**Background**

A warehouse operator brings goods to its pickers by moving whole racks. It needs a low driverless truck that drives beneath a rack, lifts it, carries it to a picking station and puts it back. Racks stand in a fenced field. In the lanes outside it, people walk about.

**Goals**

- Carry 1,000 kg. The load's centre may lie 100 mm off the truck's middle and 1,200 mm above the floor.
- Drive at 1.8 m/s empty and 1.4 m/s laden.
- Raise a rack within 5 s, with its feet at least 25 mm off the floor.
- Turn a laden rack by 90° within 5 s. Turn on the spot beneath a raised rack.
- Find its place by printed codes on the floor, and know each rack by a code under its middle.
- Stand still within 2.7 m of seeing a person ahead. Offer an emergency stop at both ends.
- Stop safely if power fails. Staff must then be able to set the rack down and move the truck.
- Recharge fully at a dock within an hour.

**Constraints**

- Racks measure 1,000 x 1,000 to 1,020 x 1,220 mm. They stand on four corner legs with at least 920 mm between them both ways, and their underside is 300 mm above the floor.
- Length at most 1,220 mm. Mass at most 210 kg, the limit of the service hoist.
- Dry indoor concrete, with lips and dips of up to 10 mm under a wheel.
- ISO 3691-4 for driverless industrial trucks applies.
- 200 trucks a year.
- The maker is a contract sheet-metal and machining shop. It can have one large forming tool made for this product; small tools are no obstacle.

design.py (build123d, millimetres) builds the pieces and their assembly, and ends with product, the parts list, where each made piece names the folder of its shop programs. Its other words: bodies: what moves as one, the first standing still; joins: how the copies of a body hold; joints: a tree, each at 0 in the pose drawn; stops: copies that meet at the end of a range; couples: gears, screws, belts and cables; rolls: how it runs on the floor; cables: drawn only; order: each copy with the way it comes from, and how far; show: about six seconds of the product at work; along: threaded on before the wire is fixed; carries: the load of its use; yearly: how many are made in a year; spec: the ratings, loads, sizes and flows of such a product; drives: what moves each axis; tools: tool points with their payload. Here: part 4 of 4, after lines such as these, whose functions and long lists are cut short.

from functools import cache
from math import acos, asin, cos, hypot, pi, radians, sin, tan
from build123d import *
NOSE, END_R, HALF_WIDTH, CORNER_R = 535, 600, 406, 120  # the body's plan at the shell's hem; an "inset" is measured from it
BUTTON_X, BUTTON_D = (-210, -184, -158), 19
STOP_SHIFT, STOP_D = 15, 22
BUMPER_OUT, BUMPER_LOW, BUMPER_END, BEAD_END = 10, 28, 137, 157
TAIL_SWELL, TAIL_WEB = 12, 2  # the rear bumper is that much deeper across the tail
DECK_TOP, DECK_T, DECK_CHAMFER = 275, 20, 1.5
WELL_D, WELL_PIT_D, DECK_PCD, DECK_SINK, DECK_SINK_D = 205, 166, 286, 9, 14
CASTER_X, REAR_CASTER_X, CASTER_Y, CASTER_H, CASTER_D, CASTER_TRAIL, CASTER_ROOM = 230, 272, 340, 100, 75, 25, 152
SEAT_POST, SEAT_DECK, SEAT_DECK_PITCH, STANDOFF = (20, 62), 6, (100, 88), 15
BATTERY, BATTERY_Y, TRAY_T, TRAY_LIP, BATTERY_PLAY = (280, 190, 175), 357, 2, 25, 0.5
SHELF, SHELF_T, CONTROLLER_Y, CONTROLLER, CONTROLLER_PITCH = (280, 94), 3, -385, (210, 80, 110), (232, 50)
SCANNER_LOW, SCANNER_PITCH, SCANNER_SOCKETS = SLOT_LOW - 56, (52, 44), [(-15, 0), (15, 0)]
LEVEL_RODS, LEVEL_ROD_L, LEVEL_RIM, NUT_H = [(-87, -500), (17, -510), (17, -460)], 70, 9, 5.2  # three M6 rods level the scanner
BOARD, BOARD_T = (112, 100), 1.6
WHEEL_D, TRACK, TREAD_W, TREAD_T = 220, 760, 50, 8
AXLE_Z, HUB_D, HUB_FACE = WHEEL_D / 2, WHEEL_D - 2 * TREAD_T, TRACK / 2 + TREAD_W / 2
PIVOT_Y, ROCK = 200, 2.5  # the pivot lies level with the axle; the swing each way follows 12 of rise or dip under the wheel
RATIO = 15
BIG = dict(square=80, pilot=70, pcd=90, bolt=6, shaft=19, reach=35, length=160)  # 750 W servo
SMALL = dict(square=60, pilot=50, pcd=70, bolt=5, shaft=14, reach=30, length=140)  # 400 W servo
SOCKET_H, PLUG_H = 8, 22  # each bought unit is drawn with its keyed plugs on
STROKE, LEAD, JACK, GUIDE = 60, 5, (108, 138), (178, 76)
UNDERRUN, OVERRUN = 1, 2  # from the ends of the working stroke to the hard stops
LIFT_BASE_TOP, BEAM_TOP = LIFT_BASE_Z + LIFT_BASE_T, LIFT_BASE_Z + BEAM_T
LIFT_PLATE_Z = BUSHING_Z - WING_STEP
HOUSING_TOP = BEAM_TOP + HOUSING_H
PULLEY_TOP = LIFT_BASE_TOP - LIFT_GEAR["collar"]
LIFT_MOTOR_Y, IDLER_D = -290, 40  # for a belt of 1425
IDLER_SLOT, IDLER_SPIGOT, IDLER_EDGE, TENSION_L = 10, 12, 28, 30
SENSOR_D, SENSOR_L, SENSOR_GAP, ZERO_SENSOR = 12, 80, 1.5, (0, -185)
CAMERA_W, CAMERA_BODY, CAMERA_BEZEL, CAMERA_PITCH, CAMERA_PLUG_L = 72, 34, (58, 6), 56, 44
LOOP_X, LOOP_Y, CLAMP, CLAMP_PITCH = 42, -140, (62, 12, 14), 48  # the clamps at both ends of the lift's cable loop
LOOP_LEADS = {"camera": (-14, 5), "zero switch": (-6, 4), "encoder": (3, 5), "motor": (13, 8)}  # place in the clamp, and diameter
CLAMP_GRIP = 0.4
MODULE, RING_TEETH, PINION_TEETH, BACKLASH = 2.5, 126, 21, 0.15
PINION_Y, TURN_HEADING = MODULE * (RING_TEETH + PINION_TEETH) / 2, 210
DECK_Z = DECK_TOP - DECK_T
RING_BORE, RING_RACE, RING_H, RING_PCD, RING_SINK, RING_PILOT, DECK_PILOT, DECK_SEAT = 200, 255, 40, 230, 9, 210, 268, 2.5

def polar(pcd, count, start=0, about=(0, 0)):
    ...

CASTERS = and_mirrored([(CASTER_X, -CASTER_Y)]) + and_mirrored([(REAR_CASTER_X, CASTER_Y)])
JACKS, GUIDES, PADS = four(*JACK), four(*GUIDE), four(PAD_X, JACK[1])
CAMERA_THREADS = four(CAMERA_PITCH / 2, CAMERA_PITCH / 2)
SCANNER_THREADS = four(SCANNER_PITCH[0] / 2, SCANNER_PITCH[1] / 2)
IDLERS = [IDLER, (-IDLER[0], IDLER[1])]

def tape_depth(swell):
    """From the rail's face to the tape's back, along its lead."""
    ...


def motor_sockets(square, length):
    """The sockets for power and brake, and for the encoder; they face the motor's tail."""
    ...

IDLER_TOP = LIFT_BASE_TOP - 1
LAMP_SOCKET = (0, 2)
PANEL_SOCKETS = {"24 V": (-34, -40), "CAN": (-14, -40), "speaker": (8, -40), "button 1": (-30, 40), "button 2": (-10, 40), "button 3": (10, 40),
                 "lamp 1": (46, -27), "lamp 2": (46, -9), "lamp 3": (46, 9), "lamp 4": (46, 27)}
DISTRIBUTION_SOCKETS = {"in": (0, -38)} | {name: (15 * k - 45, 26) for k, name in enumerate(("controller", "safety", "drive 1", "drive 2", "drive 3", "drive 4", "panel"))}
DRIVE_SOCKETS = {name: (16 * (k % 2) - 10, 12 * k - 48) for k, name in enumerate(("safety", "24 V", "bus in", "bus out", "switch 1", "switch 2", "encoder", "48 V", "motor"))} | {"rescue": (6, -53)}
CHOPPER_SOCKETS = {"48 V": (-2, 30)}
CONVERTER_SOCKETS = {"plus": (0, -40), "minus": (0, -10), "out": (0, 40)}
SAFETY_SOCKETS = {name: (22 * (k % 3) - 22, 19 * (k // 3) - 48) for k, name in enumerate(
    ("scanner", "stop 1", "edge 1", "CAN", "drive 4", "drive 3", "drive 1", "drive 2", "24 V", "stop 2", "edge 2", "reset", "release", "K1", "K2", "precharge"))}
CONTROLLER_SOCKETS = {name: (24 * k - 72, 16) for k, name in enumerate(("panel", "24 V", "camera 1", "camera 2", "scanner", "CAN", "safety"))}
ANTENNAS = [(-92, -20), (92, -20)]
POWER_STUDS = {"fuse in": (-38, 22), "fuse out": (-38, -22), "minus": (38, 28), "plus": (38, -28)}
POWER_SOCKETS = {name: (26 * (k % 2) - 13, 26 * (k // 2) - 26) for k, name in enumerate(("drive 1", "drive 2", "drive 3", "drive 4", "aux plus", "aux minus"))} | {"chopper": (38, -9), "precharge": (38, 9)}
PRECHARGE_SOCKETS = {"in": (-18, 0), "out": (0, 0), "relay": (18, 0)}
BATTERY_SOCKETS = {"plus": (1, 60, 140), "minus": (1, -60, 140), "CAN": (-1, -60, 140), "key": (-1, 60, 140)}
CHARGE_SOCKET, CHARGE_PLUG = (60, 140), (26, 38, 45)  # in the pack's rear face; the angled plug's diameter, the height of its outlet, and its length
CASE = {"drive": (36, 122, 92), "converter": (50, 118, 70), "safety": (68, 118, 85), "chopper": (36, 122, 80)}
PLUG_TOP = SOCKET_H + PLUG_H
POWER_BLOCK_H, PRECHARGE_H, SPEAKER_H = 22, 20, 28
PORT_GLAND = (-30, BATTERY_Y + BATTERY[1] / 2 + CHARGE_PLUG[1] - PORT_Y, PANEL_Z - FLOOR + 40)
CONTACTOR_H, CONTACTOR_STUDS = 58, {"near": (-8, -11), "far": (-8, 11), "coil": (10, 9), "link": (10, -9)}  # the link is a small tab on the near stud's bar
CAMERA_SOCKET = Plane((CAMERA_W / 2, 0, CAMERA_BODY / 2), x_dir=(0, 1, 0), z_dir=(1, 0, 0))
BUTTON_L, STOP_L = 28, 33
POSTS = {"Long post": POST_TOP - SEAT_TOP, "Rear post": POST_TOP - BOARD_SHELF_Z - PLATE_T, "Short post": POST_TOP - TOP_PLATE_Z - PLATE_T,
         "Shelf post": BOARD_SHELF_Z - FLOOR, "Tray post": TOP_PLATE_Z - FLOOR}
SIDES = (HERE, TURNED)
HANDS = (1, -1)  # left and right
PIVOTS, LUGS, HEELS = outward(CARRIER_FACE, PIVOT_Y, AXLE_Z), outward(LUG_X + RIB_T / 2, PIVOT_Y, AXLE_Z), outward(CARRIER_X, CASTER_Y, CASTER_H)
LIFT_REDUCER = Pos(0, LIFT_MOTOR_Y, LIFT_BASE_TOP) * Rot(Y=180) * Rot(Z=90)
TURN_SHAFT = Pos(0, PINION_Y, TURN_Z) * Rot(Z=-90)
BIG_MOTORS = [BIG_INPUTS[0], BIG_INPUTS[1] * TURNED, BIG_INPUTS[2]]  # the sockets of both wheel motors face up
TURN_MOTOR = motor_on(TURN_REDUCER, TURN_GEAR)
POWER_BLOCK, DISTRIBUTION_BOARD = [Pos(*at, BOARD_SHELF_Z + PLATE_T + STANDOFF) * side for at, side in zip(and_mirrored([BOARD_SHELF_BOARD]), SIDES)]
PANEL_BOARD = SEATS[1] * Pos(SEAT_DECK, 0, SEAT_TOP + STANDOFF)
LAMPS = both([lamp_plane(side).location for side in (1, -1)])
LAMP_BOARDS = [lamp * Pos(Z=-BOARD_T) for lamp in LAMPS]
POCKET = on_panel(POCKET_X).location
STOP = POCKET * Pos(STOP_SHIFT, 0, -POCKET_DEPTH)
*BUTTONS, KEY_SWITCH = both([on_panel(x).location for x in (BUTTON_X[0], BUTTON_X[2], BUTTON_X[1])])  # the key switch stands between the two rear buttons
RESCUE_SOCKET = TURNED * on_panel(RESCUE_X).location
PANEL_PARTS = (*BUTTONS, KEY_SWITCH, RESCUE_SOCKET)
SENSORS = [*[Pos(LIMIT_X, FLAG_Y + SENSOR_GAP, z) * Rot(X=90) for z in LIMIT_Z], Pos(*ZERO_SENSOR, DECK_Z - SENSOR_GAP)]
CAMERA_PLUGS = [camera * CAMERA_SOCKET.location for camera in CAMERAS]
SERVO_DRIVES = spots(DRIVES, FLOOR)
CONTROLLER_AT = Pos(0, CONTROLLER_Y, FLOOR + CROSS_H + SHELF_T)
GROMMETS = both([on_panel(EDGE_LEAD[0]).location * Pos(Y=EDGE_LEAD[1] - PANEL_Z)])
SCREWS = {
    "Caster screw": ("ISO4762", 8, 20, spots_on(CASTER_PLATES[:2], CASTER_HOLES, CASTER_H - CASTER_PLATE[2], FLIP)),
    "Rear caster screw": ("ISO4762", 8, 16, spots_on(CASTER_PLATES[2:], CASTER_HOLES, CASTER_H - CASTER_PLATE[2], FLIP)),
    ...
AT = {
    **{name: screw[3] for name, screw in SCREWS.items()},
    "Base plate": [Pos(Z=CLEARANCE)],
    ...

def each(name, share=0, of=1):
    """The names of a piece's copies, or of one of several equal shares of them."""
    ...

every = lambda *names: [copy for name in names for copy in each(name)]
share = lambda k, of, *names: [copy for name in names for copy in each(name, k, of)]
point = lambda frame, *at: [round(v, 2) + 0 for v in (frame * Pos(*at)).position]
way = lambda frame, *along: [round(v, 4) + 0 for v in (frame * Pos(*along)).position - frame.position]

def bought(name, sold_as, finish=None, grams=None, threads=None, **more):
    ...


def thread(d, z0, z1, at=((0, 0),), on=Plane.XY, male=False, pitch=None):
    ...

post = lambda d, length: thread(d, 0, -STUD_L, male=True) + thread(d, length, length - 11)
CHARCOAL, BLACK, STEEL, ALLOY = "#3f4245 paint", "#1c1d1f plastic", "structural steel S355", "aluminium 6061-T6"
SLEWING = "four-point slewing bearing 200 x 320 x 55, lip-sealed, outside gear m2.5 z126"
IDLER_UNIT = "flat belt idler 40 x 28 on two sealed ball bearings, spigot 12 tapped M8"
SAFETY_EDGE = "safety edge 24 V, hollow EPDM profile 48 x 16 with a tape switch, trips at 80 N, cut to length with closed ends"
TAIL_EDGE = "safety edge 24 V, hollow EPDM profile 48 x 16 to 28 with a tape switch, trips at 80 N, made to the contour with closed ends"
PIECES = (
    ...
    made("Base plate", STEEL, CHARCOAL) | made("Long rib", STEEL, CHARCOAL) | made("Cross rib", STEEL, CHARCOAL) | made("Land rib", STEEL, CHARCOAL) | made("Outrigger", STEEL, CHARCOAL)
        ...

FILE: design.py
    | bought("Steady inner ring", "BEARING 6902") | bought("Steady outer ring", "BEARING 6902") | bought("Pulley shim", "shim ring DIN 988, 15 x 21 x 2", "steel", 3)
    | bought("Lift bushing", "flanged linear ball bearing LMF20LUU, sealed", "steel", 260)
    | bought("Jack pulley", "timing pulley HTD 5M, 36 teeth, for a 25 mm belt, bore 15 with keyway", "aluminium", 190)
    | bought("Motor pulley", "timing pulley HTD 5M, 36 teeth, for a 25 mm belt, bore 22 with keyway", "aluminium", 170)
    | bought("Belt", "timing belt HTD 1425-5M-25", "black rubber", 140, material="rubber CR")
    | bought("Idler hub", IDLER_UNIT, "steel", 60, thread(8, IDLER_TOP, IDLER_TOP - 33)) | bought("Idler roller", IDLER_UNIT, "aluminium", 90)
    | bought("Key", "parallel key DIN 6885 A 5 x 5 x 22", "steel", 4) | bought("Lift key", "parallel key DIN 6885 A 6 x 6 x 22", "steel", 6)
    | bought("Slewing inner ring", SLEWING, "steel", 5600, thread(4, RING_H, RING_H - 10, polar(RING_PCD, 4)))
    | bought("Slewing outer ring", SLEWING, "steel", 7200, thread(8, RING_H, RING_H - 20, polar(DECK_PCD, 8, 22.5)))
    | bought("Battery", "lithium-ion battery pack 50.4 V 39 Ah 100 A, with BMS protection, switched charge socket, thermistors and CAN", "#27507f plastic", 14000)
    | bought("Charging port", "charging contact plate 60 V 50 A, two power pads and two CAN pins", BLACK, 420)
    | bought("Power block", "power distributor 80 V, with a main fuse of 100 A and two busbars with fused outlets", BLACK, 380)
    | bought("Contactor", "DC contactor 80 V 100 A, coil 24 V 5 W, with mirror contact", BLACK, 200)
    | bought("Converter", "DC-DC converter 48 V (36 to 72) to 24 V 10 A 240 W", "aluminium", 520)
    | bought("Precharge unit", "precharge unit 80 V: a 22 ohm resistor behind a relay with a 24 V coil", BLACK, 90)
    | bought("Brake chopper", "brake chopper for a 48 V bus, cuts in at 62 V, with its 1.5 ohm resistor for 5 kJ a stop", "aluminium", 560)
    | bought("Safety controller", "modular safety controller 24 V 6 W, with three-axis speed and position monitor, 12 two-channel inputs and 16 outputs of 2 A", "#e3b81e plastic", 620)
    | bought("Servo drive", "servo drive 48 V (24 to 70) 25 A, 60 A peak, CANopen, with two-channel STO, stop input, dynamic brake, separately fed brake output with a rescue input, encoder output and switch inputs", "#2b2d30 paint", 430)
    | bought("Controller", "fanless AGV controller 24 V 30 W, with inertial sensor, Wi-Fi, CAN and Ethernet", "aluminium", 1700, thread(6, CONTROLLER[2], CONTROLLER[2] + 6, ANTENNAS, male=True, pitch=0.7))
    | bought("Antenna", "stub antenna 2.4 and 5 GHz, SMA", BLACK, 6, thread(6, 0, 6.5, pitch=0.7))
    | bought("Scanner", "safety laser scanner 24 V 4 W, eight switched fields of up to 3 m", "#1a1013 plastic", 450, thread(4, SCANNER_LOW, SCANNER_LOW + 10, SCANNER_THREADS))
    | bought("Level rod", f"threaded rod DIN 976 M6 x {LEVEL_ROD_L}", "zinc steel", 12, thread(6, 0, LEVEL_ROD_L, male=True)) | bought("Level nut", "ISO4032 M6")
    | bought("Camera", "code camera with ring light 24 V 5 W, IP65, reads at 70 to 140 mm", "#4b4e52 paint", 250,
             thread(4, 0, 10, CAMERA_THREADS) + thread(4, CAMERA_BODY, CAMERA_BODY - 10, CAMERA_THREADS) + thread(12, 0, 12, on=CAMERA_SOCKET, male=True, pitch=1))
    | bought("Camera plug", "straight cable plug M12", BLACK, 18, thread(12, 4, 12.5, pitch=1))
    | bought("Inductive switch", "inductive proximity switch M12 x 1, 24 V, 4 mm, sees steel only", "steel", 35, thread(SENSOR_D, 0, -SENSOR_L, male=True, pitch=1))
    | bought("Speaker", "speaker 50 mm 8 ohm 2 W", BLACK, 60)
    | bought("Bumper", SAFETY_EDGE, "#3a3c3f rubber", 360, material="rubber EPDM") | bought("Tape switch", SAFETY_EDGE, "#e3b81e plastic", 80, material="PVC")
    | bought("Rear bumper", TAIL_EDGE, "#3a3c3f rubber", 440, material="rubber EPDM") | bought("Rear tape switch", TAIL_EDGE, "#e3b81e plastic", 80, material="PVC")
    | bought("Rescue socket", "panel socket 19 mm, four poles, 24 V 5 A", BLACK, 20, thread(BUTTON_D, 0, -15, male=True, pitch=1))
    | bought("Button", "push button switch 19 mm, stainless, 24 V 2 A", "#dfe6e8 paint", 22, thread(BUTTON_D, 0, -15, male=True, pitch=1))
    | bought("Key switch", "key switch 19 mm, 60 V 2 A", "steel", 30, thread(BUTTON_D, 0, -15, male=True, pitch=1))
    | bought("Button nut", "panel nut M19 x 1", "steel", 3, thread(BUTTON_D, 0, 3, pitch=1))
    | bought("Emergency stop", "emergency stop button 22 mm, twist to release, two NC contacts 24 V 3 A", "#c92a2e plastic", 45, thread(STOP_D, 0, -15, male=True, pitch=1))
    | bought("Stop nut", "panel nut M22 x 1", "steel", 5, thread(STOP_D, 0, 4, pitch=1))
    | {name: bought(name, f"hexagon spacer M5 x {length}, male-female, aluminium", "aluminium", round(0.23 * length), post(5, length))[name] for name, length in POSTS.items()}
    | bought("Standoff", "hexagon spacer M4 x 15, male-female, brass", "brass", 5, post(4, STANDOFF))
    | bought("Switch nut", "ISO4035 M12x1") | bought("Idler washer", "heavy washer DIN 7349 8.4 x 21 x 4", "zinc steel", 9) | bought("Lamp screw", "TAPPING 2.9x9.5") | bought("Zero target", "ISO4026 M8x10")
    | bought("Weld nut", "weld nut DIN 929 M8", CHARCOAL, 6, thread(8, -0.9, 6.5), material="mild steel S235") | bought("Arch washer", "ISO7089 M5")
    | bought("Tension screw", f"ISO4026 M6x{TENSION_L}") | bought("Tension nut", "ISO4032 M6")
    | bought("Grommet", "push-in rubber cable grommet 4 x 8", "black rubber", 1, material="rubber EPDM")
    | bought("Strap foam", "self-adhesive foam strip 30 x 5", "black rubber", 6, material="foam") | bought("Hood seal", "self-adhesive foam ring 62 x 84 x 6", "black rubber", 2, material="foam")
    | bought("Pad washer", "heavy washer DIN 7349 10.5 x 25 x 4", "zinc steel", 13) | bought("Shell washer", "wide washer 5.3 x 15 x 1", "blackened steel", 1)
    | {name: {"bought": f"{standard} M{d}x{length}", "finish": "blackened steel"} for name, (standard, d, length, _) in SCREWS.items()}
)

# Bodies and joints
X, Y, Z = [1, 0, 0], [0, 1, 0], [0, 0, 1]
BODIES, JOINTS, COUPLES, STOPS, DRIVEN = {"frame": ["Base plate-1"]}, [], [], [], []


def joint(name, kind, on, members, at, axis, moves=None, **more):
    BODIES[moves or name] = members
    JOINTS.append({"name": name, "type": kind, "on": on, "moves": moves or name, "at": list(at), "axis": list(axis), **more})


def geared_rotor(name, on, drive, frame, rotor, reducer_name, number=1):
    clamp = each("Clamp screw")[every("Servo rotor", "Turn rotor").index(rotor)]
    joint(name, "hinge", on, [rotor, clamp, f"{reducer_name} input-{number}"], point(frame), way(frame, *Z))
    COUPLES.append({"follows": name, "drive": drive, "ratio": RATIO, "between": [f"{reducer_name} input-{number}", f"{reducer_name} output-{number}"], "unit": True})


for k, (hand, s) in enumerate(zip(("left", "right"), HANDS)):
    carrier, wheel, rocker = f"{hand} carrier", f"{hand} wheel", f"{hand} suspension"
    beam = share(k, 2, "Carrier", "Pivot hub", "Pivot bush", "Pivot screw", "Caster angle", "Angle dowel", "Angle screw", "Rear caster screw", "Wheel reducer", "Wheel reducer screw")
    joint(rocker, "hinge", "frame", beam + share(k, 3, "Servo motor", "Motor screw") + [f"Caster plate-{k + 3}"], point(PIVOTS[k]), X, carrier, range=[-ROCK, ROCK], holds_by="load")
    joint(wheel, "hinge", carrier, share(k, 2, "Wheel reducer output", "Wheel dowel", "Wheel hub", "Tread", "Wheel screw", "Hub cap", "Hub ring", "Hub ring screw"), (s * TRACK / 2, 0, AXLE_Z), X)
    geared_rotor(f"{hand} rotor", carrier, wheel, BIG_MOTORS[k], f"Servo rotor-{k + 1}", "Wheel reducer", k + 1)
    STOPS += [{"joint": rocker, "at": -ROCK, "between": [f"Carrier-{k + 1}", "Bulkhead-1"]}, {"joint": rocker, "at": ROCK, "between": [f"Carrier-{k + 1}", f"Outrigger-{k + 1}"]}]
    # 2.39 N m x 15 x 0.9; 1040 degrees a second are 2 m/s. Laden, it runs at 1.6 m/s, and each wheel grips for 1 kN (friction 0.6).
    # Swinging the casters round takes about 60 N m of it for a second, and the stopping ramp of 1 m/s2 takes 55. It backs only into its charger, at 0.05 m/s.
    DRIVEN.append({"joint": wheel, "by": [f"Servo motor-{k + 1}", f"Servo rotor-{k + 1}"], "rated": 32, "peak": 90, "speed": 1040, "brake": True})

for k, ((x, y), on) in enumerate(zip(CASTERS, ("frame", "frame", "left carrier", "right carrier"))):
    joint(f"caster swivel {k + 1}", "hinge", on, [f"Caster fork-{k + 1}"], (x, y, CASTER_H - 16), Z)
    joint(f"caster wheel {k + 1}", "hinge", f"caster swivel {k + 1}", [f"Caster wheels-{k + 1}"], (x, y + CASTER_TRAIL, CASTER_D / 2), X)

joint("lift", "slide", "frame", every("Lift plate", "Ball nut", "Ball nut screw", "Lift bushing", "Bushing screw", "Limit flag", "Flag screw", "Slewing inner ring", "Ring screw", "Turn reducer",
                                      "Turn reducer screw", "Turn motor", "Turn motor screw", "Gear hood", "Hood screw", "Camera well", "Well screw")
      + share(1, 2, "Camera", "Camera plug", "Camera screw", "Cable clamp", "Cable clamp screw") + ["Inductive switch-3", "Switch nut-5", "Switch nut-6"],
      (0, 0, LIFT_PLATE_Z), Z, "lift table", range=[-UNDERRUN, STROKE + OVERRUN])
for k, at in enumerate(JACKS):
    spindle = ("Ball screw", "Bearing inner ring", "Jack sleeve", "Steady inner ring", "Pulley shim", "Jack pulley", "Key", "End cap", "End screw")
    joint(f"jack {k + 1}", "hinge", "frame", [f"{name}-{k + 1}" for name in spindle], (*at, HOUSING_TOP), Z)
    COUPLES.append({"follows": f"jack {k + 1}", "drive": "lift", "ratio": -360 / LEAD, "between": [f"Ball screw-{k + 1}", f"Ball nut-{k + 1}"], "unit": True})
joint("motor pulley", "hinge", "frame", ["Lift reducer output-1", "Motor pulley-1", "Lift key-1", "End cap-5", "End screw-5"], (0, LIFT_MOTOR_Y, PULLEY_TOP), Z)
COUPLES.append({"follows": "motor pulley", "drive": "jack 4", "between": ["Motor pulley-1", "Jack pulley-4"], "belt": "Belt-1"})
for k, at in enumerate(IDLERS):
    joint(f"idler {k + 1}", "hinge", "frame", [f"Idler roller-{k + 1}"], (*at, PULLEY_TOP), Z)
    COUPLES.append({"follows": f"idler {k + 1}", "drive": "motor pulley", "between": [f"Idler roller-{k + 1}", "Motor pulley-1"], "belt": "Belt-1", "crossed": True})
geared_rotor("lift rotor", "frame", "motor pulley", BIG_MOTORS[2], "Servo rotor-3", "Lift reducer")
STOPS += [{"joint": "lift", "at": -UNDERRUN, "between": ["Lift bushing-1", "Rod foot-1"]}, {"joint": "lift", "at": STROKE + OVERRUN, "between": ["Lift bushing-1", "End cap-7"]}]
# 32 N m on a lead of 5 would give 36 kN; the drive's current is limited to what belt and bearings bear
DRIVEN.append({"joint": "lift", "by": ["Servo motor-3", "Servo rotor-3"], "rated": 15000, "peak": 20000, "speed": 16, "brake": True})

joint("turntable", "hinge", "lift table", every("Slewing outer ring", "Deck", "Deck screw", "Deck window", "Zero target"), (0, 0, DECK_Z - RING_H), Z, "deck")
joint("pinion", "hinge", "lift table", ["Turn reducer output-1", "Pinion-1", "Key-5", "End cap-6", "End screw-6"], (0, PINION_Y, DECK_Z - RING_H), Z)
COUPLES.append({"follows": "pinion", "drive": "turntable", "ratio": -RING_TEETH / PINION_TEETH, "between": ["Pinion-1", "Slewing outer ring-1"]})
geared_rotor("turn rotor", "lift table", "pinion", TURN_MOTOR, "Turn rotor-1", "Turn reducer")
# 1.27 N m x 15 x 6 x 0.87. Its full speed is for turning the empty deck, and for holding a rack still while the body turns under it; a 1 m rack of 1,000 kg it turns 90 degrees in 4 s, with 66 N m
DRIVEN.append({"joint": "turntable", "by": ["Turn motor-1", "Turn rotor-1"], "rated": 99, "peak": 250, "speed": 180, "brake": True})

EDGES = [every("Bumper", "Tape switch"), every("Rear bumper", "Rear tape switch")]

JOINS = [
    # The chassis is MIG-welded in a fixture, with stitched fillets; then the lift's seats are milled and the pivots reamed, and it is powder coated
    *[[copy, "Base plate-1", "weld"] for copy in every("Long rib", "Cross rib", "Land rib", "Outrigger", "Stringer", "Bulkhead", "Pivot lug", "Lug tie", "Caster seat", "Lift pad", "Front rail", "Rear rail")],
    *[[copy, f"Long rib-{k + 1}", "weld"] for k in range(2) for copy in share(k, 2, "Caster seat", "Outrigger") + every("Cross rib", "Land rib", "Bulkhead")],
    *[[plate, rib, "weld"] for k, plate in enumerate(("Controller shelf-1", "Battery tray-1")) for rib in each("Cross rib", k, 2)],
    *[[copy, f"Stringer-{k + 1}", "weld"] for k in range(2) for copy in share(k, 2, "Outrigger", "Caster seat", "Lug tie") + ["Bulkhead-1"]],
    *[[copy, f"Pivot lug-{k + 1}", "weld"] for k in range(2) for copy in (f"Lug tie-{k + 1}", "Bulkhead-1")],
    *[[nut, f"Caster seat-{k + 1}", "weld"] for k in range(2) for nut in each("Weld nut", k, 2)],
    *[[copy, f"{seat}-{k + 1}", "press"] for k in range(2) for name, seat in (("Pivot bush", "Pivot hub"), ("Angle dowel", "Carrier"), ("Wheel dowel", "Wheel hub")) for copy in each(name, k, 2)],
    *[[rotor, hub, "clamp"] for rotor, hub in zip(every("Servo rotor", "Turn rotor"), every("Wheel reducer input", "Lift reducer input", "Turn reducer input"))],
    # The tread is polyurethane, injection moulded into the grooves and knurl of the bare, primed rim
    *[[tread, hub, "overmould"] for tread, hub in zip(each("Tread"), each("Wheel hub"))],
    *[[copy, f"{end} rail-1", "glue"] for k, end in enumerate(("Front", "Rear")) for copy in (EDGES[k][0], f"Stop pocket-{k + 1}")],
    *[[f"{hand} lamp housing-{k + 1}", other, "glue"] for k, end in enumerate(("Front", "Rear")) for hand in ("Left", "Right") for other in (f"{end} shell-1", f"{hand} lens-{k + 1}")],
    ["Deck window-1", "Deck-1", "glue"], ["Camera hood-1", "Floor cover-1", "glue"], ["Hood seal-1", "Camera hood-1", "glue"], ["Strap foam-1", "Battery strap-1", "glue"],
    ["Grommet-1", "Front rail-1", "press"], ["Grommet-2", "Rear rail-1", "press"],
]

# Order of assembly
ABOVE, BELOW = Z, [0, 0, -1]
first = lambda *members: {"put": list(members)}
put = lambda members, side=ABOVE, travel=260: {"put": [members] if isinstance(members, str) else list(members), "from": list(side), "travel": travel}
screw_in = lambda members: put(members, way(AT[members[0].rpartition("-")[0]][int(members[0].rpartition("-")[2]) - 1], *Z), 55)
group = lambda name, *steps: {"group": name, "steps": list(steps)}
unit = lambda k, *names: [f"{name}-{k + 1}" for name in names]


def rod_in_foot(k):
    bar = f"Lift rod-{k + 1}"
    return [group(bar, first(f"Rod foot-{k + 1}"), put(bar, ABOVE, 40), screw_in([f"Rod screw-{k + 1}"])), put("@" + bar)]


def gearmotor(name, reducer_name, number, motor, frame, screws):
    clamp = each("Clamp screw")[every("Servo rotor", "Turn rotor").index(motor[1])]
    return group(name, first(*unit(number, reducer_name, reducer_name + " output", reducer_name + " input")), put(motor, way(frame, *BELOW), 60), screw_in(screws), screw_in([clamp]))


def caster(k):
    return put(unit(k, "Caster plate", "Caster fork", "Caster wheels"), BELOW, 120)


def drive_unit(k):
    side, name = SIDES[k], f"drive unit {k + 1}"
    out, inward = way(side, *X), way(side, -1, 0, 0)
    inner_bush, outer_bush = each("Pivot bush", k, 2)
    return [
        gearmotor(f"wheel gearmotor {k + 1}", "Wheel reducer", k, unit(k, "Servo motor", "Servo rotor"), BIG_MOTORS[k], each("Motor screw", k, 3)),
        group(f"pivot {k + 1}", first(f"Pivot hub-{k + 1}"), put(inner_bush, inward, 30), put(outer_bush, out, 30)),
        group(name, first(f"Carrier-{k + 1}"), put(each("Angle dowel", k, 2), inward, 20), put(f"Caster angle-{k + 1}", inward, 30), screw_in(each("Angle screw", k, 2)),
              put(f"@pivot {k + 1}", out, 60), screw_in(each("Pivot screw", k, 2)), put(f"@wheel gearmotor {k + 1}", inward, 80), screw_in(each("Wheel reducer screw", k, 2))),
        put("@" + name), put(f"Pivot pin-{k + 1}", out, 120), put(f"Keeper-{k + 1}", ABOVE, 40), screw_in(each("Keeper screw", k, 2)),
        caster(k + 2), screw_in(each("Rear caster screw", k, 2)), put(each("Tray post", k, 2)), put(f"Top plate-{k + 1}"), screw_in(each("Top plate screw", k, 2)),
        put(f"Arch trim-{k + 1}", out, 90), put(each("Arch washer", k, 2)), screw_in(each("Arch screw", k, 2)),
        # The hub's recess lies on an anvil, and the dowel is pressed down onto that: no force passes through the reducer's bearings
        group(f"wheel {k + 1}", first(f"Wheel hub-{k + 1}"), {"put": [f"Tread-{k + 1}"], "in_place": "poured"}, put(f"Wheel dowel-{k + 1}", inward, 50)),
        put(f"@wheel {k + 1}", out, 90), screw_in(each("Wheel screw", k, 2)), put(f"Hub cap-{k + 1}", out, 30), put(f"Hub ring-{k + 1}", out, 30), screw_in(each("Hub ring screw", k, 2)),
    ]


def jack_bearing(k):
    return [put(f"Jack housing-{k + 1}", ABOVE, 40), put(unit(k, "Bearing inner ring", "Bearing outer ring"), ABOVE, 30), put(f"Jack lid-{k + 1}", ABOVE, 20)]


def lift_table():
    """Built upside down on the bench. Turned over, it slides down the rods, and then the journals of its spindles enter their bearings."""
    return group(
        "lift table", first("Lift plate-1"), put(each("Lift bushing"), BELOW, 30), screw_in(each("Bushing screw")),
        *[put(unit(k, "Ball screw", "Ball nut"), BELOW, 90) for k in range(4)], screw_in(each("Ball nut screw")),
        put("Limit flag-1", BELOW, 40), screw_in(each("Flag screw")), put("Inductive switch-3"), put("Switch nut-5"), put("Switch nut-6", BELOW, 30),
        gearmotor("turn gearmotor", "Turn reducer", 0, ["Turn motor-1", "Turn rotor-1"], TURN_MOTOR, each("Turn motor screw")),
        put("@turn gearmotor", BELOW, 80), screw_in(each("Turn reducer screw")), put("Cable clamp-2", BELOW, 30), screw_in(each("Cable clamp screw", 1, 2)))


def lift_module():
    return group(
        "lift module", first("Lift base-1"),
        gearmotor("lift gearmotor", "Lift reducer", 0, unit(2, "Servo motor", "Servo rotor"), BIG_MOTORS[2], each("Motor screw", 2, 3)), put("@lift gearmotor"), screw_in(each("Lift reducer screw")),
        *[step for k in range(4) for step in rod_in_foot(k)], screw_in(each("Lift foot screw")),
        *[step for k in range(4) for step in jack_bearing(k)], screw_in(each("Jack screw")),
        *[put(unit(k, "Idler hub", "Idler roller"), BELOW, 60) for k in range(2)], put(each("Idler washer")), screw_in(each("Idler screw")),
        group("floor camera", first("Camera bracket-1"), put("Camera-1", BELOW, 60), screw_in(each("Camera screw", 0, 2)), screw_in(["Camera plug-1"])), put("@floor camera"),
        put("Limit bracket-1"), screw_in(each("Bracket screw")),
        put(each("Inductive switch")[:2], Y, 40), put(["Switch nut-1", "Switch nut-3"], (0, -1, 0), 28), put(["Switch nut-2", "Switch nut-4"], Y, 56),
        put("Cable clamp-1"), screw_in(each("Cable clamp screw", 0, 2)),
        lift_table(), put("@lift table"), put(each("End cap")[6:]), screw_in(each("End screw")[6:]),
        put(each("Jack sleeve"), BELOW, 70), *[put(unit(k, "Steady inner ring", "Steady outer ring"), BELOW, 60) for k in range(4)], put(each("Pulley shim"), BELOW, 50),
        put(each("Key")[:4], X, 15), put("Lift key-1", way(LIFT_REDUCER, *X), 15), put(every("Jack pulley", "Motor pulley"), BELOW, 60),
        put(each("End cap")[:5], BELOW, 20), screw_in(each("End screw")[:5]),
        {"put": ["Belt-1"], "in_place": "wound"}, *[screw_in([f"{name}-{k + 1}"]) for name in ("Tension screw", "Tension nut") for k in range(2)],
        put("Key-5", way(TURN_SHAFT, *X), 15), put("Pinion-1"), put("End cap-6"), screw_in(["End screw-6"]),
        put(every("Slewing inner ring", "Slewing outer ring")), screw_in(each("Ring screw")), put("Gear hood-1", Y, 110), screw_in(each("Hood screw")),
        group("rack camera", first("Camera well-1"), put("Camera-2", BELOW, 40), screw_in(each("Camera screw", 1, 2)), screw_in(["Camera plug-2"])), put("@rack camera"), screw_in(each("Well screw")))


def panel_part(copy, nut, frame):
    return [put(copy, way(frame, *Z), 50), put(nut, way(frame, *BELOW), 32)]


def end_of_body(k):
    side, end = SIDES[k], ("Front", "Rear")[k]
    lamps = []
    for n, hand in enumerate(("Left", "Right")):
        lamp = 2 * k + n
        behind = way(LAMPS[lamp], *BELOW)
        lamps += [group(f"lamp {lamp + 1}", first(f"{hand} lamp housing-{k + 1}"), put(f"{hand} lens-{k + 1}", behind, 40), put(f"Lamp board-{lamp + 1}", behind, 20),
                        screw_in(each("Lamp screw", lamp, 4))), put(f"@lamp {lamp + 1}", way(side, *Y), 80)]
    return [put(f"Grommet-{k + 1}", way(GROMMETS[k], *BELOW), 10), put(EDGES[k], way(side, 0, -1, 0), 420),
            group(f"{end} cover", first(f"{end} shell-1"), *lamps), put(f"@{end} cover")]


# In service: the deck comes off from above, then the shells, which bares the battery, the boards and the drives. A wheel comes off from the side.
# The casters come out from below, and so do the pulleys and the belt once the floor cover is off.
# A stranded robot is pushed with its rear release button held. If it has no power, a 24 V hand pack in the rescue socket first lets the rack down, and then frees the wheels.
# With deck and shells off, it is hoisted or towed by shackles in the four eyes of the long ribs.
ORDER = [
    first("Base plate-1"), put(each("Lift pad")), put(each("Long rib")), put(every("Cross rib", "Land rib", "Outrigger", "Bulkhead")), put(each("Caster seat")), put(each("Weld nut")),
    put(every("Stringer", "Pivot lug")), put(each("Lug tie")), put(every("Battery tray", "Controller shelf")),
    put("Front rail-1", (0, -1, 0), 420), put("Rear rail-1", Y, 420),
    caster(0), caster(1), screw_in(each("Caster screw")),
    put(every("Servo drive", "Converter", "Safety controller", "Contactor", "Precharge unit", "Brake chopper", "Speaker")), screw_in(each("Case screw")),
    *drive_unit(0), *drive_unit(1),
    lift_module(), put("@lift module"), put(each("Pad washer")), screw_in(each("Pad screw")),
    *[step for k, side in enumerate(SIDES) for step in (put(f"Stop pocket-{k + 1}", way(side * POCKET, *Z), 20), *panel_part(f"Emergency stop-{k + 1}", f"Stop nut-{k + 1}", side * STOP))],
    *[step for parts in zip(every("Button", "Key switch", "Rescue socket"), each("Button nut"), PANEL_PARTS) for step in panel_part(*parts)],
    put("Nose bracket-1"), screw_in(each("Nose screw")), put(each("Level rod")), put(each("Level nut", 0, 3)), put(each("Level nut", 1, 3)),
    group("scanner", first("Scanner plate-1"), put("Scanner-1", ABOVE, 40), screw_in(each("Scanner screw"))), put("@scanner"), put(each("Level nut", 2, 3)),
    put("Slot liner-1"), screw_in(each("Liner screw")),
    put("Controller-1"), screw_in(each("Controller screw")), put(each("Antenna")),
    {"put": ["Charging port-1"], "path": [[0, -14, 0], [0, 0, 260]]}, screw_in(each("Port screw")),
    put(each("Shelf post")), put(each("Board shelf")), screw_in(each("Shelf screw")),
    put(every("Standoff", "Long post", "Rear post", "Short post")), put(every("Power block", "Panel board", "Distribution board")), screw_in(each("Board screw")),
    put("Battery-1"), group("strap", first("Battery strap-1"), put("Strap foam-1", BELOW, 150)), put("@strap"), screw_in(each("Strap screw")),
    group("belly", first("Floor cover-1"), put("Camera hood-1"), put("Hood seal-1")), put("@belly", BELOW, 80), screw_in(each("Cover screw")),
    *end_of_body(0), *end_of_body(1), put(each("Shell washer")), screw_in(each("Shell screw")),
    group("deck", first("Deck-1"), put("Deck window-1"), put("Zero target-1", BELOW, 20)), put("@deck"), screw_in(each("Deck screw")),
]

# Cables
BEND = 3.2  # diameters


def socket(frame, at, out=Z, body="frame", plug=0):
    """plug is the length of a plug that isn't drawn: the lead runs straight for it."""
    return body, Vector(point(frame, *at)), Vector(way(frame, *out)), plug


def sockets_of(frame, places, z, plug=0):
    return {name: socket(frame, (x, y, z), plug=plug) for name, (x, y) in places.items()}


def cable(d, colour, start, legs, end):
    """Leaves and enters its sockets straight. Each leg moves to the coordinates that it names, and a bare letter to that of the end.
    The loop that follows a moving body lies at the bar."""
    lead = lambda at: at[1] + at[2] * (at[3] + BEND * d + 2)
    body, corners = start[0], [(start[0], start[1]), (start[0], lead(start))]
    for leg in legs.split():
        place = dict(zip("xyz", corners[-1][1]))
        for word in leg.strip("|").split(","):
            place[word[0]] = float(word[1:]) if word[1:] else getattr(lead(end), word[0].upper())
        body = end[0] if leg[0] == "|" else body
        corners.append((body, Vector(*place.values())))
    corners += [(end[0], lead(end)), (end[0], end[1])]
    ahead = lambda k: (corners[k + 1][1] - corners[k][1]).normalized()
    corners = [corners[0]] + [corners[k] for k in range(1, len(corners) - 1) if (corners[k + 1][1] - corners[k][1]).length > 0.01] + [corners[-1]]
    through = [(*corners[0], ahead(0))]
    for k, (body, corner) in list(enumerate(corners))[1:-1]:
        if (reach := BEND * d * tan(radians(ahead(k - 1).get_angle(ahead(k)) / 2))) > 0.1:
            through += [(body, corner - ahead(k - 1) * reach, ahead(k - 1)), (body, corner + ahead(k) * reach, ahead(k))]
    through = [spot for spot, after in zip(through, through[1:]) if (after[1] - spot[1]).length > 0.1] + [through[-1], (*corners[-1], ahead(len(corners) - 2))]
    return {"d": d, "finish": f"{colour} rubber", "through": [[body, [round(v, 1) + 0 for v in at], [round(v, 3) + 0 for v in along]] for body, at, along in through]}


def through_loop(name):
    """The legs of a lead from the lift plate's clamp, round the loop, and out of the lift base's clamp."""
    rest = (LOOP_LEADS[name][1] - CLAMP_GRIP) / 2
    return f"y{LOOP_Y - 75} |z{BEAM_TOP + rest}"


into_clamp = lambda name: f"x{LOOP_X + LOOP_LEADS[name][0]},z{LIFT_PLATE_Z - (LOOP_LEADS[name][1] - CLAMP_GRIP) / 2}"
pack = {name: socket(AT["Battery"][0], (side * (BATTERY[0] / 2 + PLUG_TOP), y, z), (side, 0, 0)) for name, (side, y, z) in BATTERY_SOCKETS.items()}
pack["charge"] = socket(AT["Battery"][0], (CHARGE_SOCKET[0] - CHARGE_PLUG[2], BATTERY[1] / 2 + CHARGE_PLUG[1], CHARGE_SOCKET[1]), (-1, 0, 0))
bars = sockets_of(POWER_BLOCK, POWER_STUDS | POWER_SOCKETS, POWER_BLOCK_H + PLUG_TOP)
k1, k2 = (sockets_of(at, CONTACTOR_STUDS, CONTACTOR_H + PLUG_TOP) for at in AT["Contactor"])
precharge = sockets_of(AT["Precharge unit"][0], PRECHARGE_SOCKETS, PRECHARGE_H + PLUG_TOP)
chopper = sockets_of(AT["Brake chopper"][0], CHOPPER_SOCKETS, CASE["chopper"][2] + PLUG_TOP)
turn_drive, left_drive, lift_drive, right_drive = (sockets_of(at, DRIVE_SOCKETS, CASE["drive"][2] + PLUG_TOP) for at in SERVO_DRIVES)
converter = sockets_of(AT["Converter"][0], CONVERTER_SOCKETS, CASE["converter"][2] + PLUG_TOP)
safety = sockets_of(AT["Safety controller"][0], SAFETY_SOCKETS, CASE["safety"][2] + PLUG_TOP)
controller = sockets_of(CONTROLLER_AT, CONTROLLER_SOCKETS, CONTROLLER[2] + PLUG_TOP)
outlets, panel = sockets_of(DISTRIBUTION_BOARD, DISTRIBUTION_SOCKETS, BOARD_T, PLUG_H), sockets_of(PANEL_BOARD, PANEL_SOCKETS, BOARD_T, PLUG_H)
left_motor, right_motor, lift_motor, turn_motor = (
    [socket(at, (x, y, z - PLUG_H), BELOW, body) for x, y, z in motor_sockets(motor["square"], motor["length"])]
    for at, motor, body in zip((*BIG_MOTORS, TURN_MOTOR), (BIG, BIG, BIG, SMALL), ("left carrier", "right carrier", "frame", "lift table")))
low_switch, high_switch, zero_switch = (socket(at, (0, 0, -SENSOR_L), BELOW, body) for at, body in zip(SENSORS, ("frame", "frame", "lift table")))
floor_camera, rack_camera = (socket(at, (0, 0, CAMERA_PLUG_L), Z, body) for at, body in zip(CAMERA_PLUGS, ("frame", "lift table")))
scanner = [socket(AT["Scanner"][0], (*place, SCANNER_LOW - PLUG_TOP), BELOW) for place in SCANNER_SOCKETS]
stop_buttons = [socket(at, (0, 0, -STOP_L), BELOW) for at in AT["Emergency stop"]]
*buttons, reset_button, release_button, key_switch = (socket(at, (0, 0, -BUTTON_L), BELOW) for at in (*BUTTONS, KEY_SWITCH))
rescue = [socket(RESCUE_SOCKET, (*pin, -BUTTON_L), BELOW) for pin in polar(10, 3, 90)]
tapes = [socket(at, (0, 0, tape_depth(swell)), BELOW, plug=15 + swell) for at, swell in zip(GROMMETS, (0, TAIL_SWELL))]
lamp_sockets = [socket(at, (*LAMP_SOCKET, 0), BELOW, plug=12) for at in LAMP_BOARDS]
speaker, port = socket(AT["Speaker"][0], (0, 0, SPEAKER_H)), socket(AT["Charging port"][0], PORT_GLAND)

# Rails
#   Battery, 50.4 V (42 to 58.8), fused at 100 A: through the contactors K1 and K2 in series to the plus bar, and straight to the minus bar, in 16 mm2.
#     K1 closes first; the precharge unit then bridges K2 for 1 s, and fills the drives' 8 mF through 22 ohm with 2.7 A at most; only then K2 closes.
#     The port charges it at 50 A in 2 x 10 mm2; its pads are dead until the BMS has found the charger on their CAN pair. The key switch wakes the BMS.
#   48 V for the drives: from the bars' fused outlets (30 A) to each of the four drives in 2 x 4 mm2, 20 A rated and 60 A for 3 s.
#     Braking feeds the pack. When that is full or cut off, the chopper on the bars (2 x 4 mm2) takes up to 2.5 kW; a laden stop from 1.6 m/s brings 1.9 kW at first, and 1.5 kJ.
#   48 V auxiliary: from the main fuse, ahead of the contactors, through a fused outlet (7.5 A) to the converter, 5 A.
#   24 V, 10 A, of which 7.3 are drawn: from the converter through the distribution board to the controller (3 A fuse), the safety controller (5 A),
#     the logic of each drive (1 A) and the panel board (1 A), each in two cores.
#   24 V for the brakes, 0.85 A each (0.5 for the turntable's): from four two-channel outputs of the safety controller. Without them the springs close the brakes, whatever the drives do.
#   24 V from outside, 1.7 A: from the rescue socket, through a diode in each drive, straight to the wheels' brakes on one pair of pins and to the lift's on the other (white, two cores).
#     It needs neither pack, converter nor safety controller, and feeds nothing else. The hand pack has a hold-to-run button for each pair; the rack sinks slowly on the drive's dynamic brake.
#   3.3 V, 1 A: made on the panel board.
# Drivers and inputs
#   Each motor has its own drive: left_drive, right_drive, lift_drive, turn_drive. Its orange cable carries three phases in 2.5 mm2 (1.5 for the turntable), earth and the brake's pair;
#     its green cable brings the encoder to that drive.
#   Each drive's yellow cable from the safety controller brings both STO channels, the stop request and the brake's 24 V, and takes the encoder's signal back.
#   The lift's two limit switches go to the inputs of lift_drive, and the deck's zero switch to that of turn_drive (grey, three cores).
#   The cameras and the scanner's data go to the controller (grey, Ethernet with power). CAN (purple) runs from it to the drives and the battery, the safety controller and the panel board.
#   Both emergency stops, both tape switches, the scanner's field outputs, the contactors' mirror contacts and the rear reset and release buttons go to the safety controller (yellow).
#     From the wheels' speeds it chooses the scanner's field: 3 m at full speed, and a narrow one for creeping between a rack's legs.
#     It trips above 0.05 m/s backward and, once the lift's encoder shows the deck raised, above 1.6 m/s or 0.6 m/s2. The robot spins only inside the fenced rack field.
#   The three front buttons, the four lamps and the speaker hang on the panel board (black, two cores); there, each kind of lead has a plug of its own series or pole count. There is no fan.
# Stopping (category 1, IEC 60204-1)
#   On any trip the motors brake along the ramp. At standstill, or at once if a wheel leaves the ramp, and after 2.2 s at the latest,
#     the safety controller drops STO and the brakes' 24 V. A stop button or tape switch then opens K1 and K2 too, until it is reset; a scanner trip leaves them closed.
#   Without power the two spring brakes stop it alone: 2 x 4 N m x 15 / 0.9 / 0.11 m are 1.2 kN, or 1 m/s2 laden, as on the ramp. Each takes 0.8 kJ of its 3.
#   Either way, with 0.2 s of delay, it stands after 1.6 m laden (1.8 m if a high load 100 ahead lets the wheels slide) and within 2.4 m empty; the field ends 2.9 m ahead of the nose.
#   While the release button is held, with STO dropped, the two wheel brakes alone are fed.
# The looms run over the two top plates, along the bulkhead and over the controller, and are tied to the slots there and to the posts.
# The wheel motors' leads leave at the rockers' pivots, where they hardly move. The lift's four leads make one loop between two clamps.
# The last 400 of each lamp's lead stay untied, so that it is plugged in view with its shell lifted. Ties and the boards' plugs are left out
CABLES = [
    # Battery circuit
    cable(8, "red", pack["plus"], "x208 x232,z x276 y x", bars["fuse in"]),
    cable(8, "red", bars["fuse out"], "x y352 z154 y", k1["near"]),
    cable(8, "red", k1["far"], "y", k2["near"]),
    cable(8, "red", k2["far"], "z235 y x", bars["plus"]),
    cable(8, "black", pack["minus"], "z148 y z235 x", bars["minus"]),
    cable(3, "red", k2["link"], "x,z142 z157 y", precharge["in"]),
    cable(3, "red", precharge["out"], "y348 x186,y z223 x", bars["precharge"]),
    cable(13, "orange", port, "z", pack["charge"]),
    cable(3, "black", key_switch, "z121 x-196 y z", pack["key"]),
    # 48 V
    cable(8, "red", bars["drive 1"], "y228 y200,z196 y-96 x,y-112 y", turn_drive["48 V"]),
    cable(8, "red", bars["drive 2"], "z232 y244 y220,z208 y-92 x,y-108 y", left_drive["48 V"]),
    cable(8, "red", bars["drive 3"], "x180 z139 y252 x-220 z199 y-96 x,y-112 y", lift_drive["48 V"]),
    cable(8, "red", bars["drive 4"], "z235 x196 y376 z133 y244 x-228 z196 y-76 x,y-104 y", right_drive["48 V"]),
    cable(8, "red", bars["chopper"], "z235 y256 y232,z211 y-48 x,y-76 y", chopper["48 V"]),
    cable(4, "red", bars["aux plus"], "z220 y384 x196 z112 y248 x-268 z211 x-296 y x", converter["plus"]),
    cable(4, "black", bars["aux minus"], "y380 z142 y248 z106 x-276 z199 y x", converter["minus"]),
    # 24 V
    cable(6, "blue", converter["out"], "x z205 y", outlets["in"]),
    cable(4, "blue", outlets["controller"], "z205 y-96 y-108,z193 y-332 z223 x y", controller["24 V"]),
    cable(4, "blue", outlets["safety"], "y268 z139 y236 x196 z214 x240 y-272 x y", safety["24 V"]),
    cable(4, "blue", outlets["panel"], "z217 x-228 y x", panel["24 V"]),
    cable(4, "blue", outlets["drive 1"], "z202 y244 x-212 z142 x196 z208 x y x212 z178 x", turn_drive["24 V"]),
    cable(4, "blue", outlets["drive 2"], "y248 z124 x256 z196 y x", left_drive["24 V"]),
    cable(4, "blue", outlets["drive 3"], "z211 x y z172", lift_drive["24 V"]),
    cable(4, "blue", outlets["drive 4"], "z205 y-68 x,y-84 y z", right_drive["24 V"]),
    # Motors with their brakes, and encoders
    cable(10, "orange", left_motor[0], "|x294,z197 y-56 x,y-84 y", left_drive["motor"]),
    cable(5, "green", left_motor[1], "|z196 y-40 x,y-48 y-68 y-84,z211 y", left_drive["encoder"]),
    cable(10, "orange", right_motor[0], "|x-316,z201 y-48 x,y-80 y", right_drive["motor"]),
    cable(5, "green", right_motor[1], "|z196 y-56 y-72,z211 y-96 x y", right_drive["encoder"]),
    cable(10, "orange", lift_motor[0], "x272 y-344 x y", lift_drive["motor"]),
    cable(5, "green", lift_motor[1], "z y-340 z202 x-236 y-196 x,y-184 y z", lift_drive["encoder"]),
    cable(8, "orange", turn_motor[0], f"x122,y-8 y-35 {into_clamp('motor')},y-100 {through_loop('motor')} y-91 x146 y-188 x208 z142 x,z163 z199 y", turn_drive["motor"]),
    cable(5, "green", turn_motor[1], f"x45,y-90,z165 {into_clamp('encoder')},y-124 {through_loop('encoder')} y-80 x112 x128,z106 x154 y-112 x256 z y x", turn_drive["encoder"]),
    # Buses
    cable(4, "purple", controller["CAN"], "z226 y-340 x y", left_drive["bus in"]),
    cable(4, "purple", left_drive["bus out"], "x256 x244,y x", turn_drive["bus in"]),
    cable(4, "purple", turn_drive["bus out"], "z178 y-344 x-216 y x", lift_drive["bus in"]),
    cable(4, "purple", lift_drive["bus out"], "z172 y-164 x y", right_drive["bus in"]),
    cable(4, "purple", right_drive["bus out"], "x-232 z208 y268 y280,z y x-196", pack["CAN"]),
    cable(4, "purple", controller["safety"], "z220 y-340 x256 x272,y x", safety["CAN"]),
    cable(4, "purple", controller["panel"], "z220 y-340 x y", panel["CAN"]),
    # Sensors
    cable(5, "grey", scanner[0], "x-116 y-432 z229 y x", controller["scanner"]),
    cable(5, "grey", floor_camera, "x-64 y-332 z223 y x", controller["camera 1"]),
    cable(5, "grey", rack_camera, f"{into_clamp('camera')},y-124 {through_loop('camera')} y-112 x-10,z104 y-236 z214 y-300 x,y-340,z y", controller["camera 2"]),
    cable(4, "grey", low_switch, "x-203 y-112 x-300 y z x", lift_drive["switch 1"]),
    cable(4, "grey", high_switch, "x-165 z112 x-203 y-112 x-256 z y x", lift_drive["switch 2"]),
    cable(4, "grey", zero_switch, f"z150 y-104 x36 {into_clamp('zero switch')} {through_loop('zero switch')} y-72 x104 x132,z116 x154 y-106 x252 z175 y x", turn_drive["switch 1"]),
    # Stop circuit
    cable(5, "yellow", scanner[1], "x116 y-432 z169 y x", safety["scanner"]),
    cable(4, "yellow", stop_buttons[0], "z133 x274 z175 y x", safety["stop 1"]),
    cable(4, "yellow", stop_buttons[1], "x-144 y252 x320 z205 x292 y-140 z y x", safety["stop 2"]),
    cable(4, "yellow", tapes[0], "y-428 z184 y-352 x260 x276,y x", safety["edge 1"]),
    cable(4, "yellow", tapes[1], "z88 x144 y308 z202 x236 y x z175", safety["edge 2"]),
    cable(4, "yellow", reset_button, "z208 x260 y x z166", safety["reset"]),
    cable(4, "yellow", release_button, "y360 z214 x256 y-228 x z y", safety["release"]),
    cable(4, "yellow", k1["coil"], "z196 y328 x232 y x", safety["K1"]),
    cable(4, "yellow", k2["coil"], "z202 y356 x256 y x", safety["K2"]),
    cable(3, "yellow", precharge["relay"], "z202 x260 y x292 z160 x", safety["precharge"]),
    cable(6, "yellow", safety["drive 1"], "y x284 x264,z184 x", turn_drive["safety"]),
    cable(6, "yellow", safety["drive 2"], "z x y", left_drive["safety"]),
    cable(6, "yellow", safety["drive 3"], "z202 y-360 x y", lift_drive["safety"]),
    cable(6, "yellow", safety["drive 4"], "z211 y-360 x y", right_drive["safety"]),
    # Rescue
    cable(3, "white", rescue[1], "z218 x150 y288 x232 y x", left_drive["rescue"]),
    cable(3, "white", rescue[2], "y456 z222 x-238 y x", right_drive["rescue"]),
    cable(3, "white", rescue[0], "z230 x-158 y380 x-256 y-258 z x y", lift_drive["rescue"]),
    # Panel
    cable(4, "black", buttons[0], "y-432 z133 x,z145 z163 y", panel["button 1"]),
    cable(4, "black", buttons[1], "z136 x y-436 y-420,z y", panel["button 2"]),
    cable(4, "black", buttons[2], "z136 y z163 x", panel["button 3"]),
    cable(4, "black", lamp_sockets[0], "y-348 x272 x256,z181 x y", panel["lamp 1"]),
    cable(4, "black", lamp_sockets[1], "z236 y-250 x-335 z176 y x", panel["lamp 2"]),
    cable(4, "black", lamp_sockets[2], "x-252 z205 y-304 z169 y x", panel["lamp 3"]),
    cable(4, "black", lamp_sockets[3], "z217 x260 y-220 y-232,z229 y-312 z196 y-340 x-248 z166 y x", panel["lamp 4"]),
    cable(4, "black", speaker, "z103 y z x", panel["speaker"]),
]

product = {
    "name": "Low-profile rack-lifting AGV",
    "yearly": 200,
    "pieces": PIECES,
    "bodies": BODIES,
    "joins": JOINS,
    "joints": JOINTS,
    "stops": STOPS,
    "couples": COUPLES,
    "drives": DRIVEN,
    "tools": [{"on": "Deck-1", "at": [0, 0, DECK_TOP], "payload_kg": 1000}],
    "carries": [{"on": ["Deck-1"], "newtons": 9810}],
    "rolls": {"along": [0, -1, 0], "wheels": [["left wheel", "Tread-1"], ["right wheel", "Tread-2"], *[[f"caster wheel {k}", f"Caster wheels-{k}"] for k in range(1, 5)]]},
    "cables": CABLES,
    "order": ORDER,
    "show": [{"move": {"roll": 500}, "seconds": 1.5}, {"move": {"lift": STROKE}, "seconds": 1.5}, {"move": {"turntable": 180}, "seconds": 2},
             {"move": {"roll": 0}, "seconds": 1.5}, {"move": {"lift": 0}, "seconds": 1.5}],
    "spec": {"size": [2 * (HALF_WIDTH + BUMPER_OUT), 2 * (NOSE + BUMPER_OUT) + TAIL_SWELL, DECK_TOP], "grams": 162000, "volts": 50.4, "ip": 20},
}
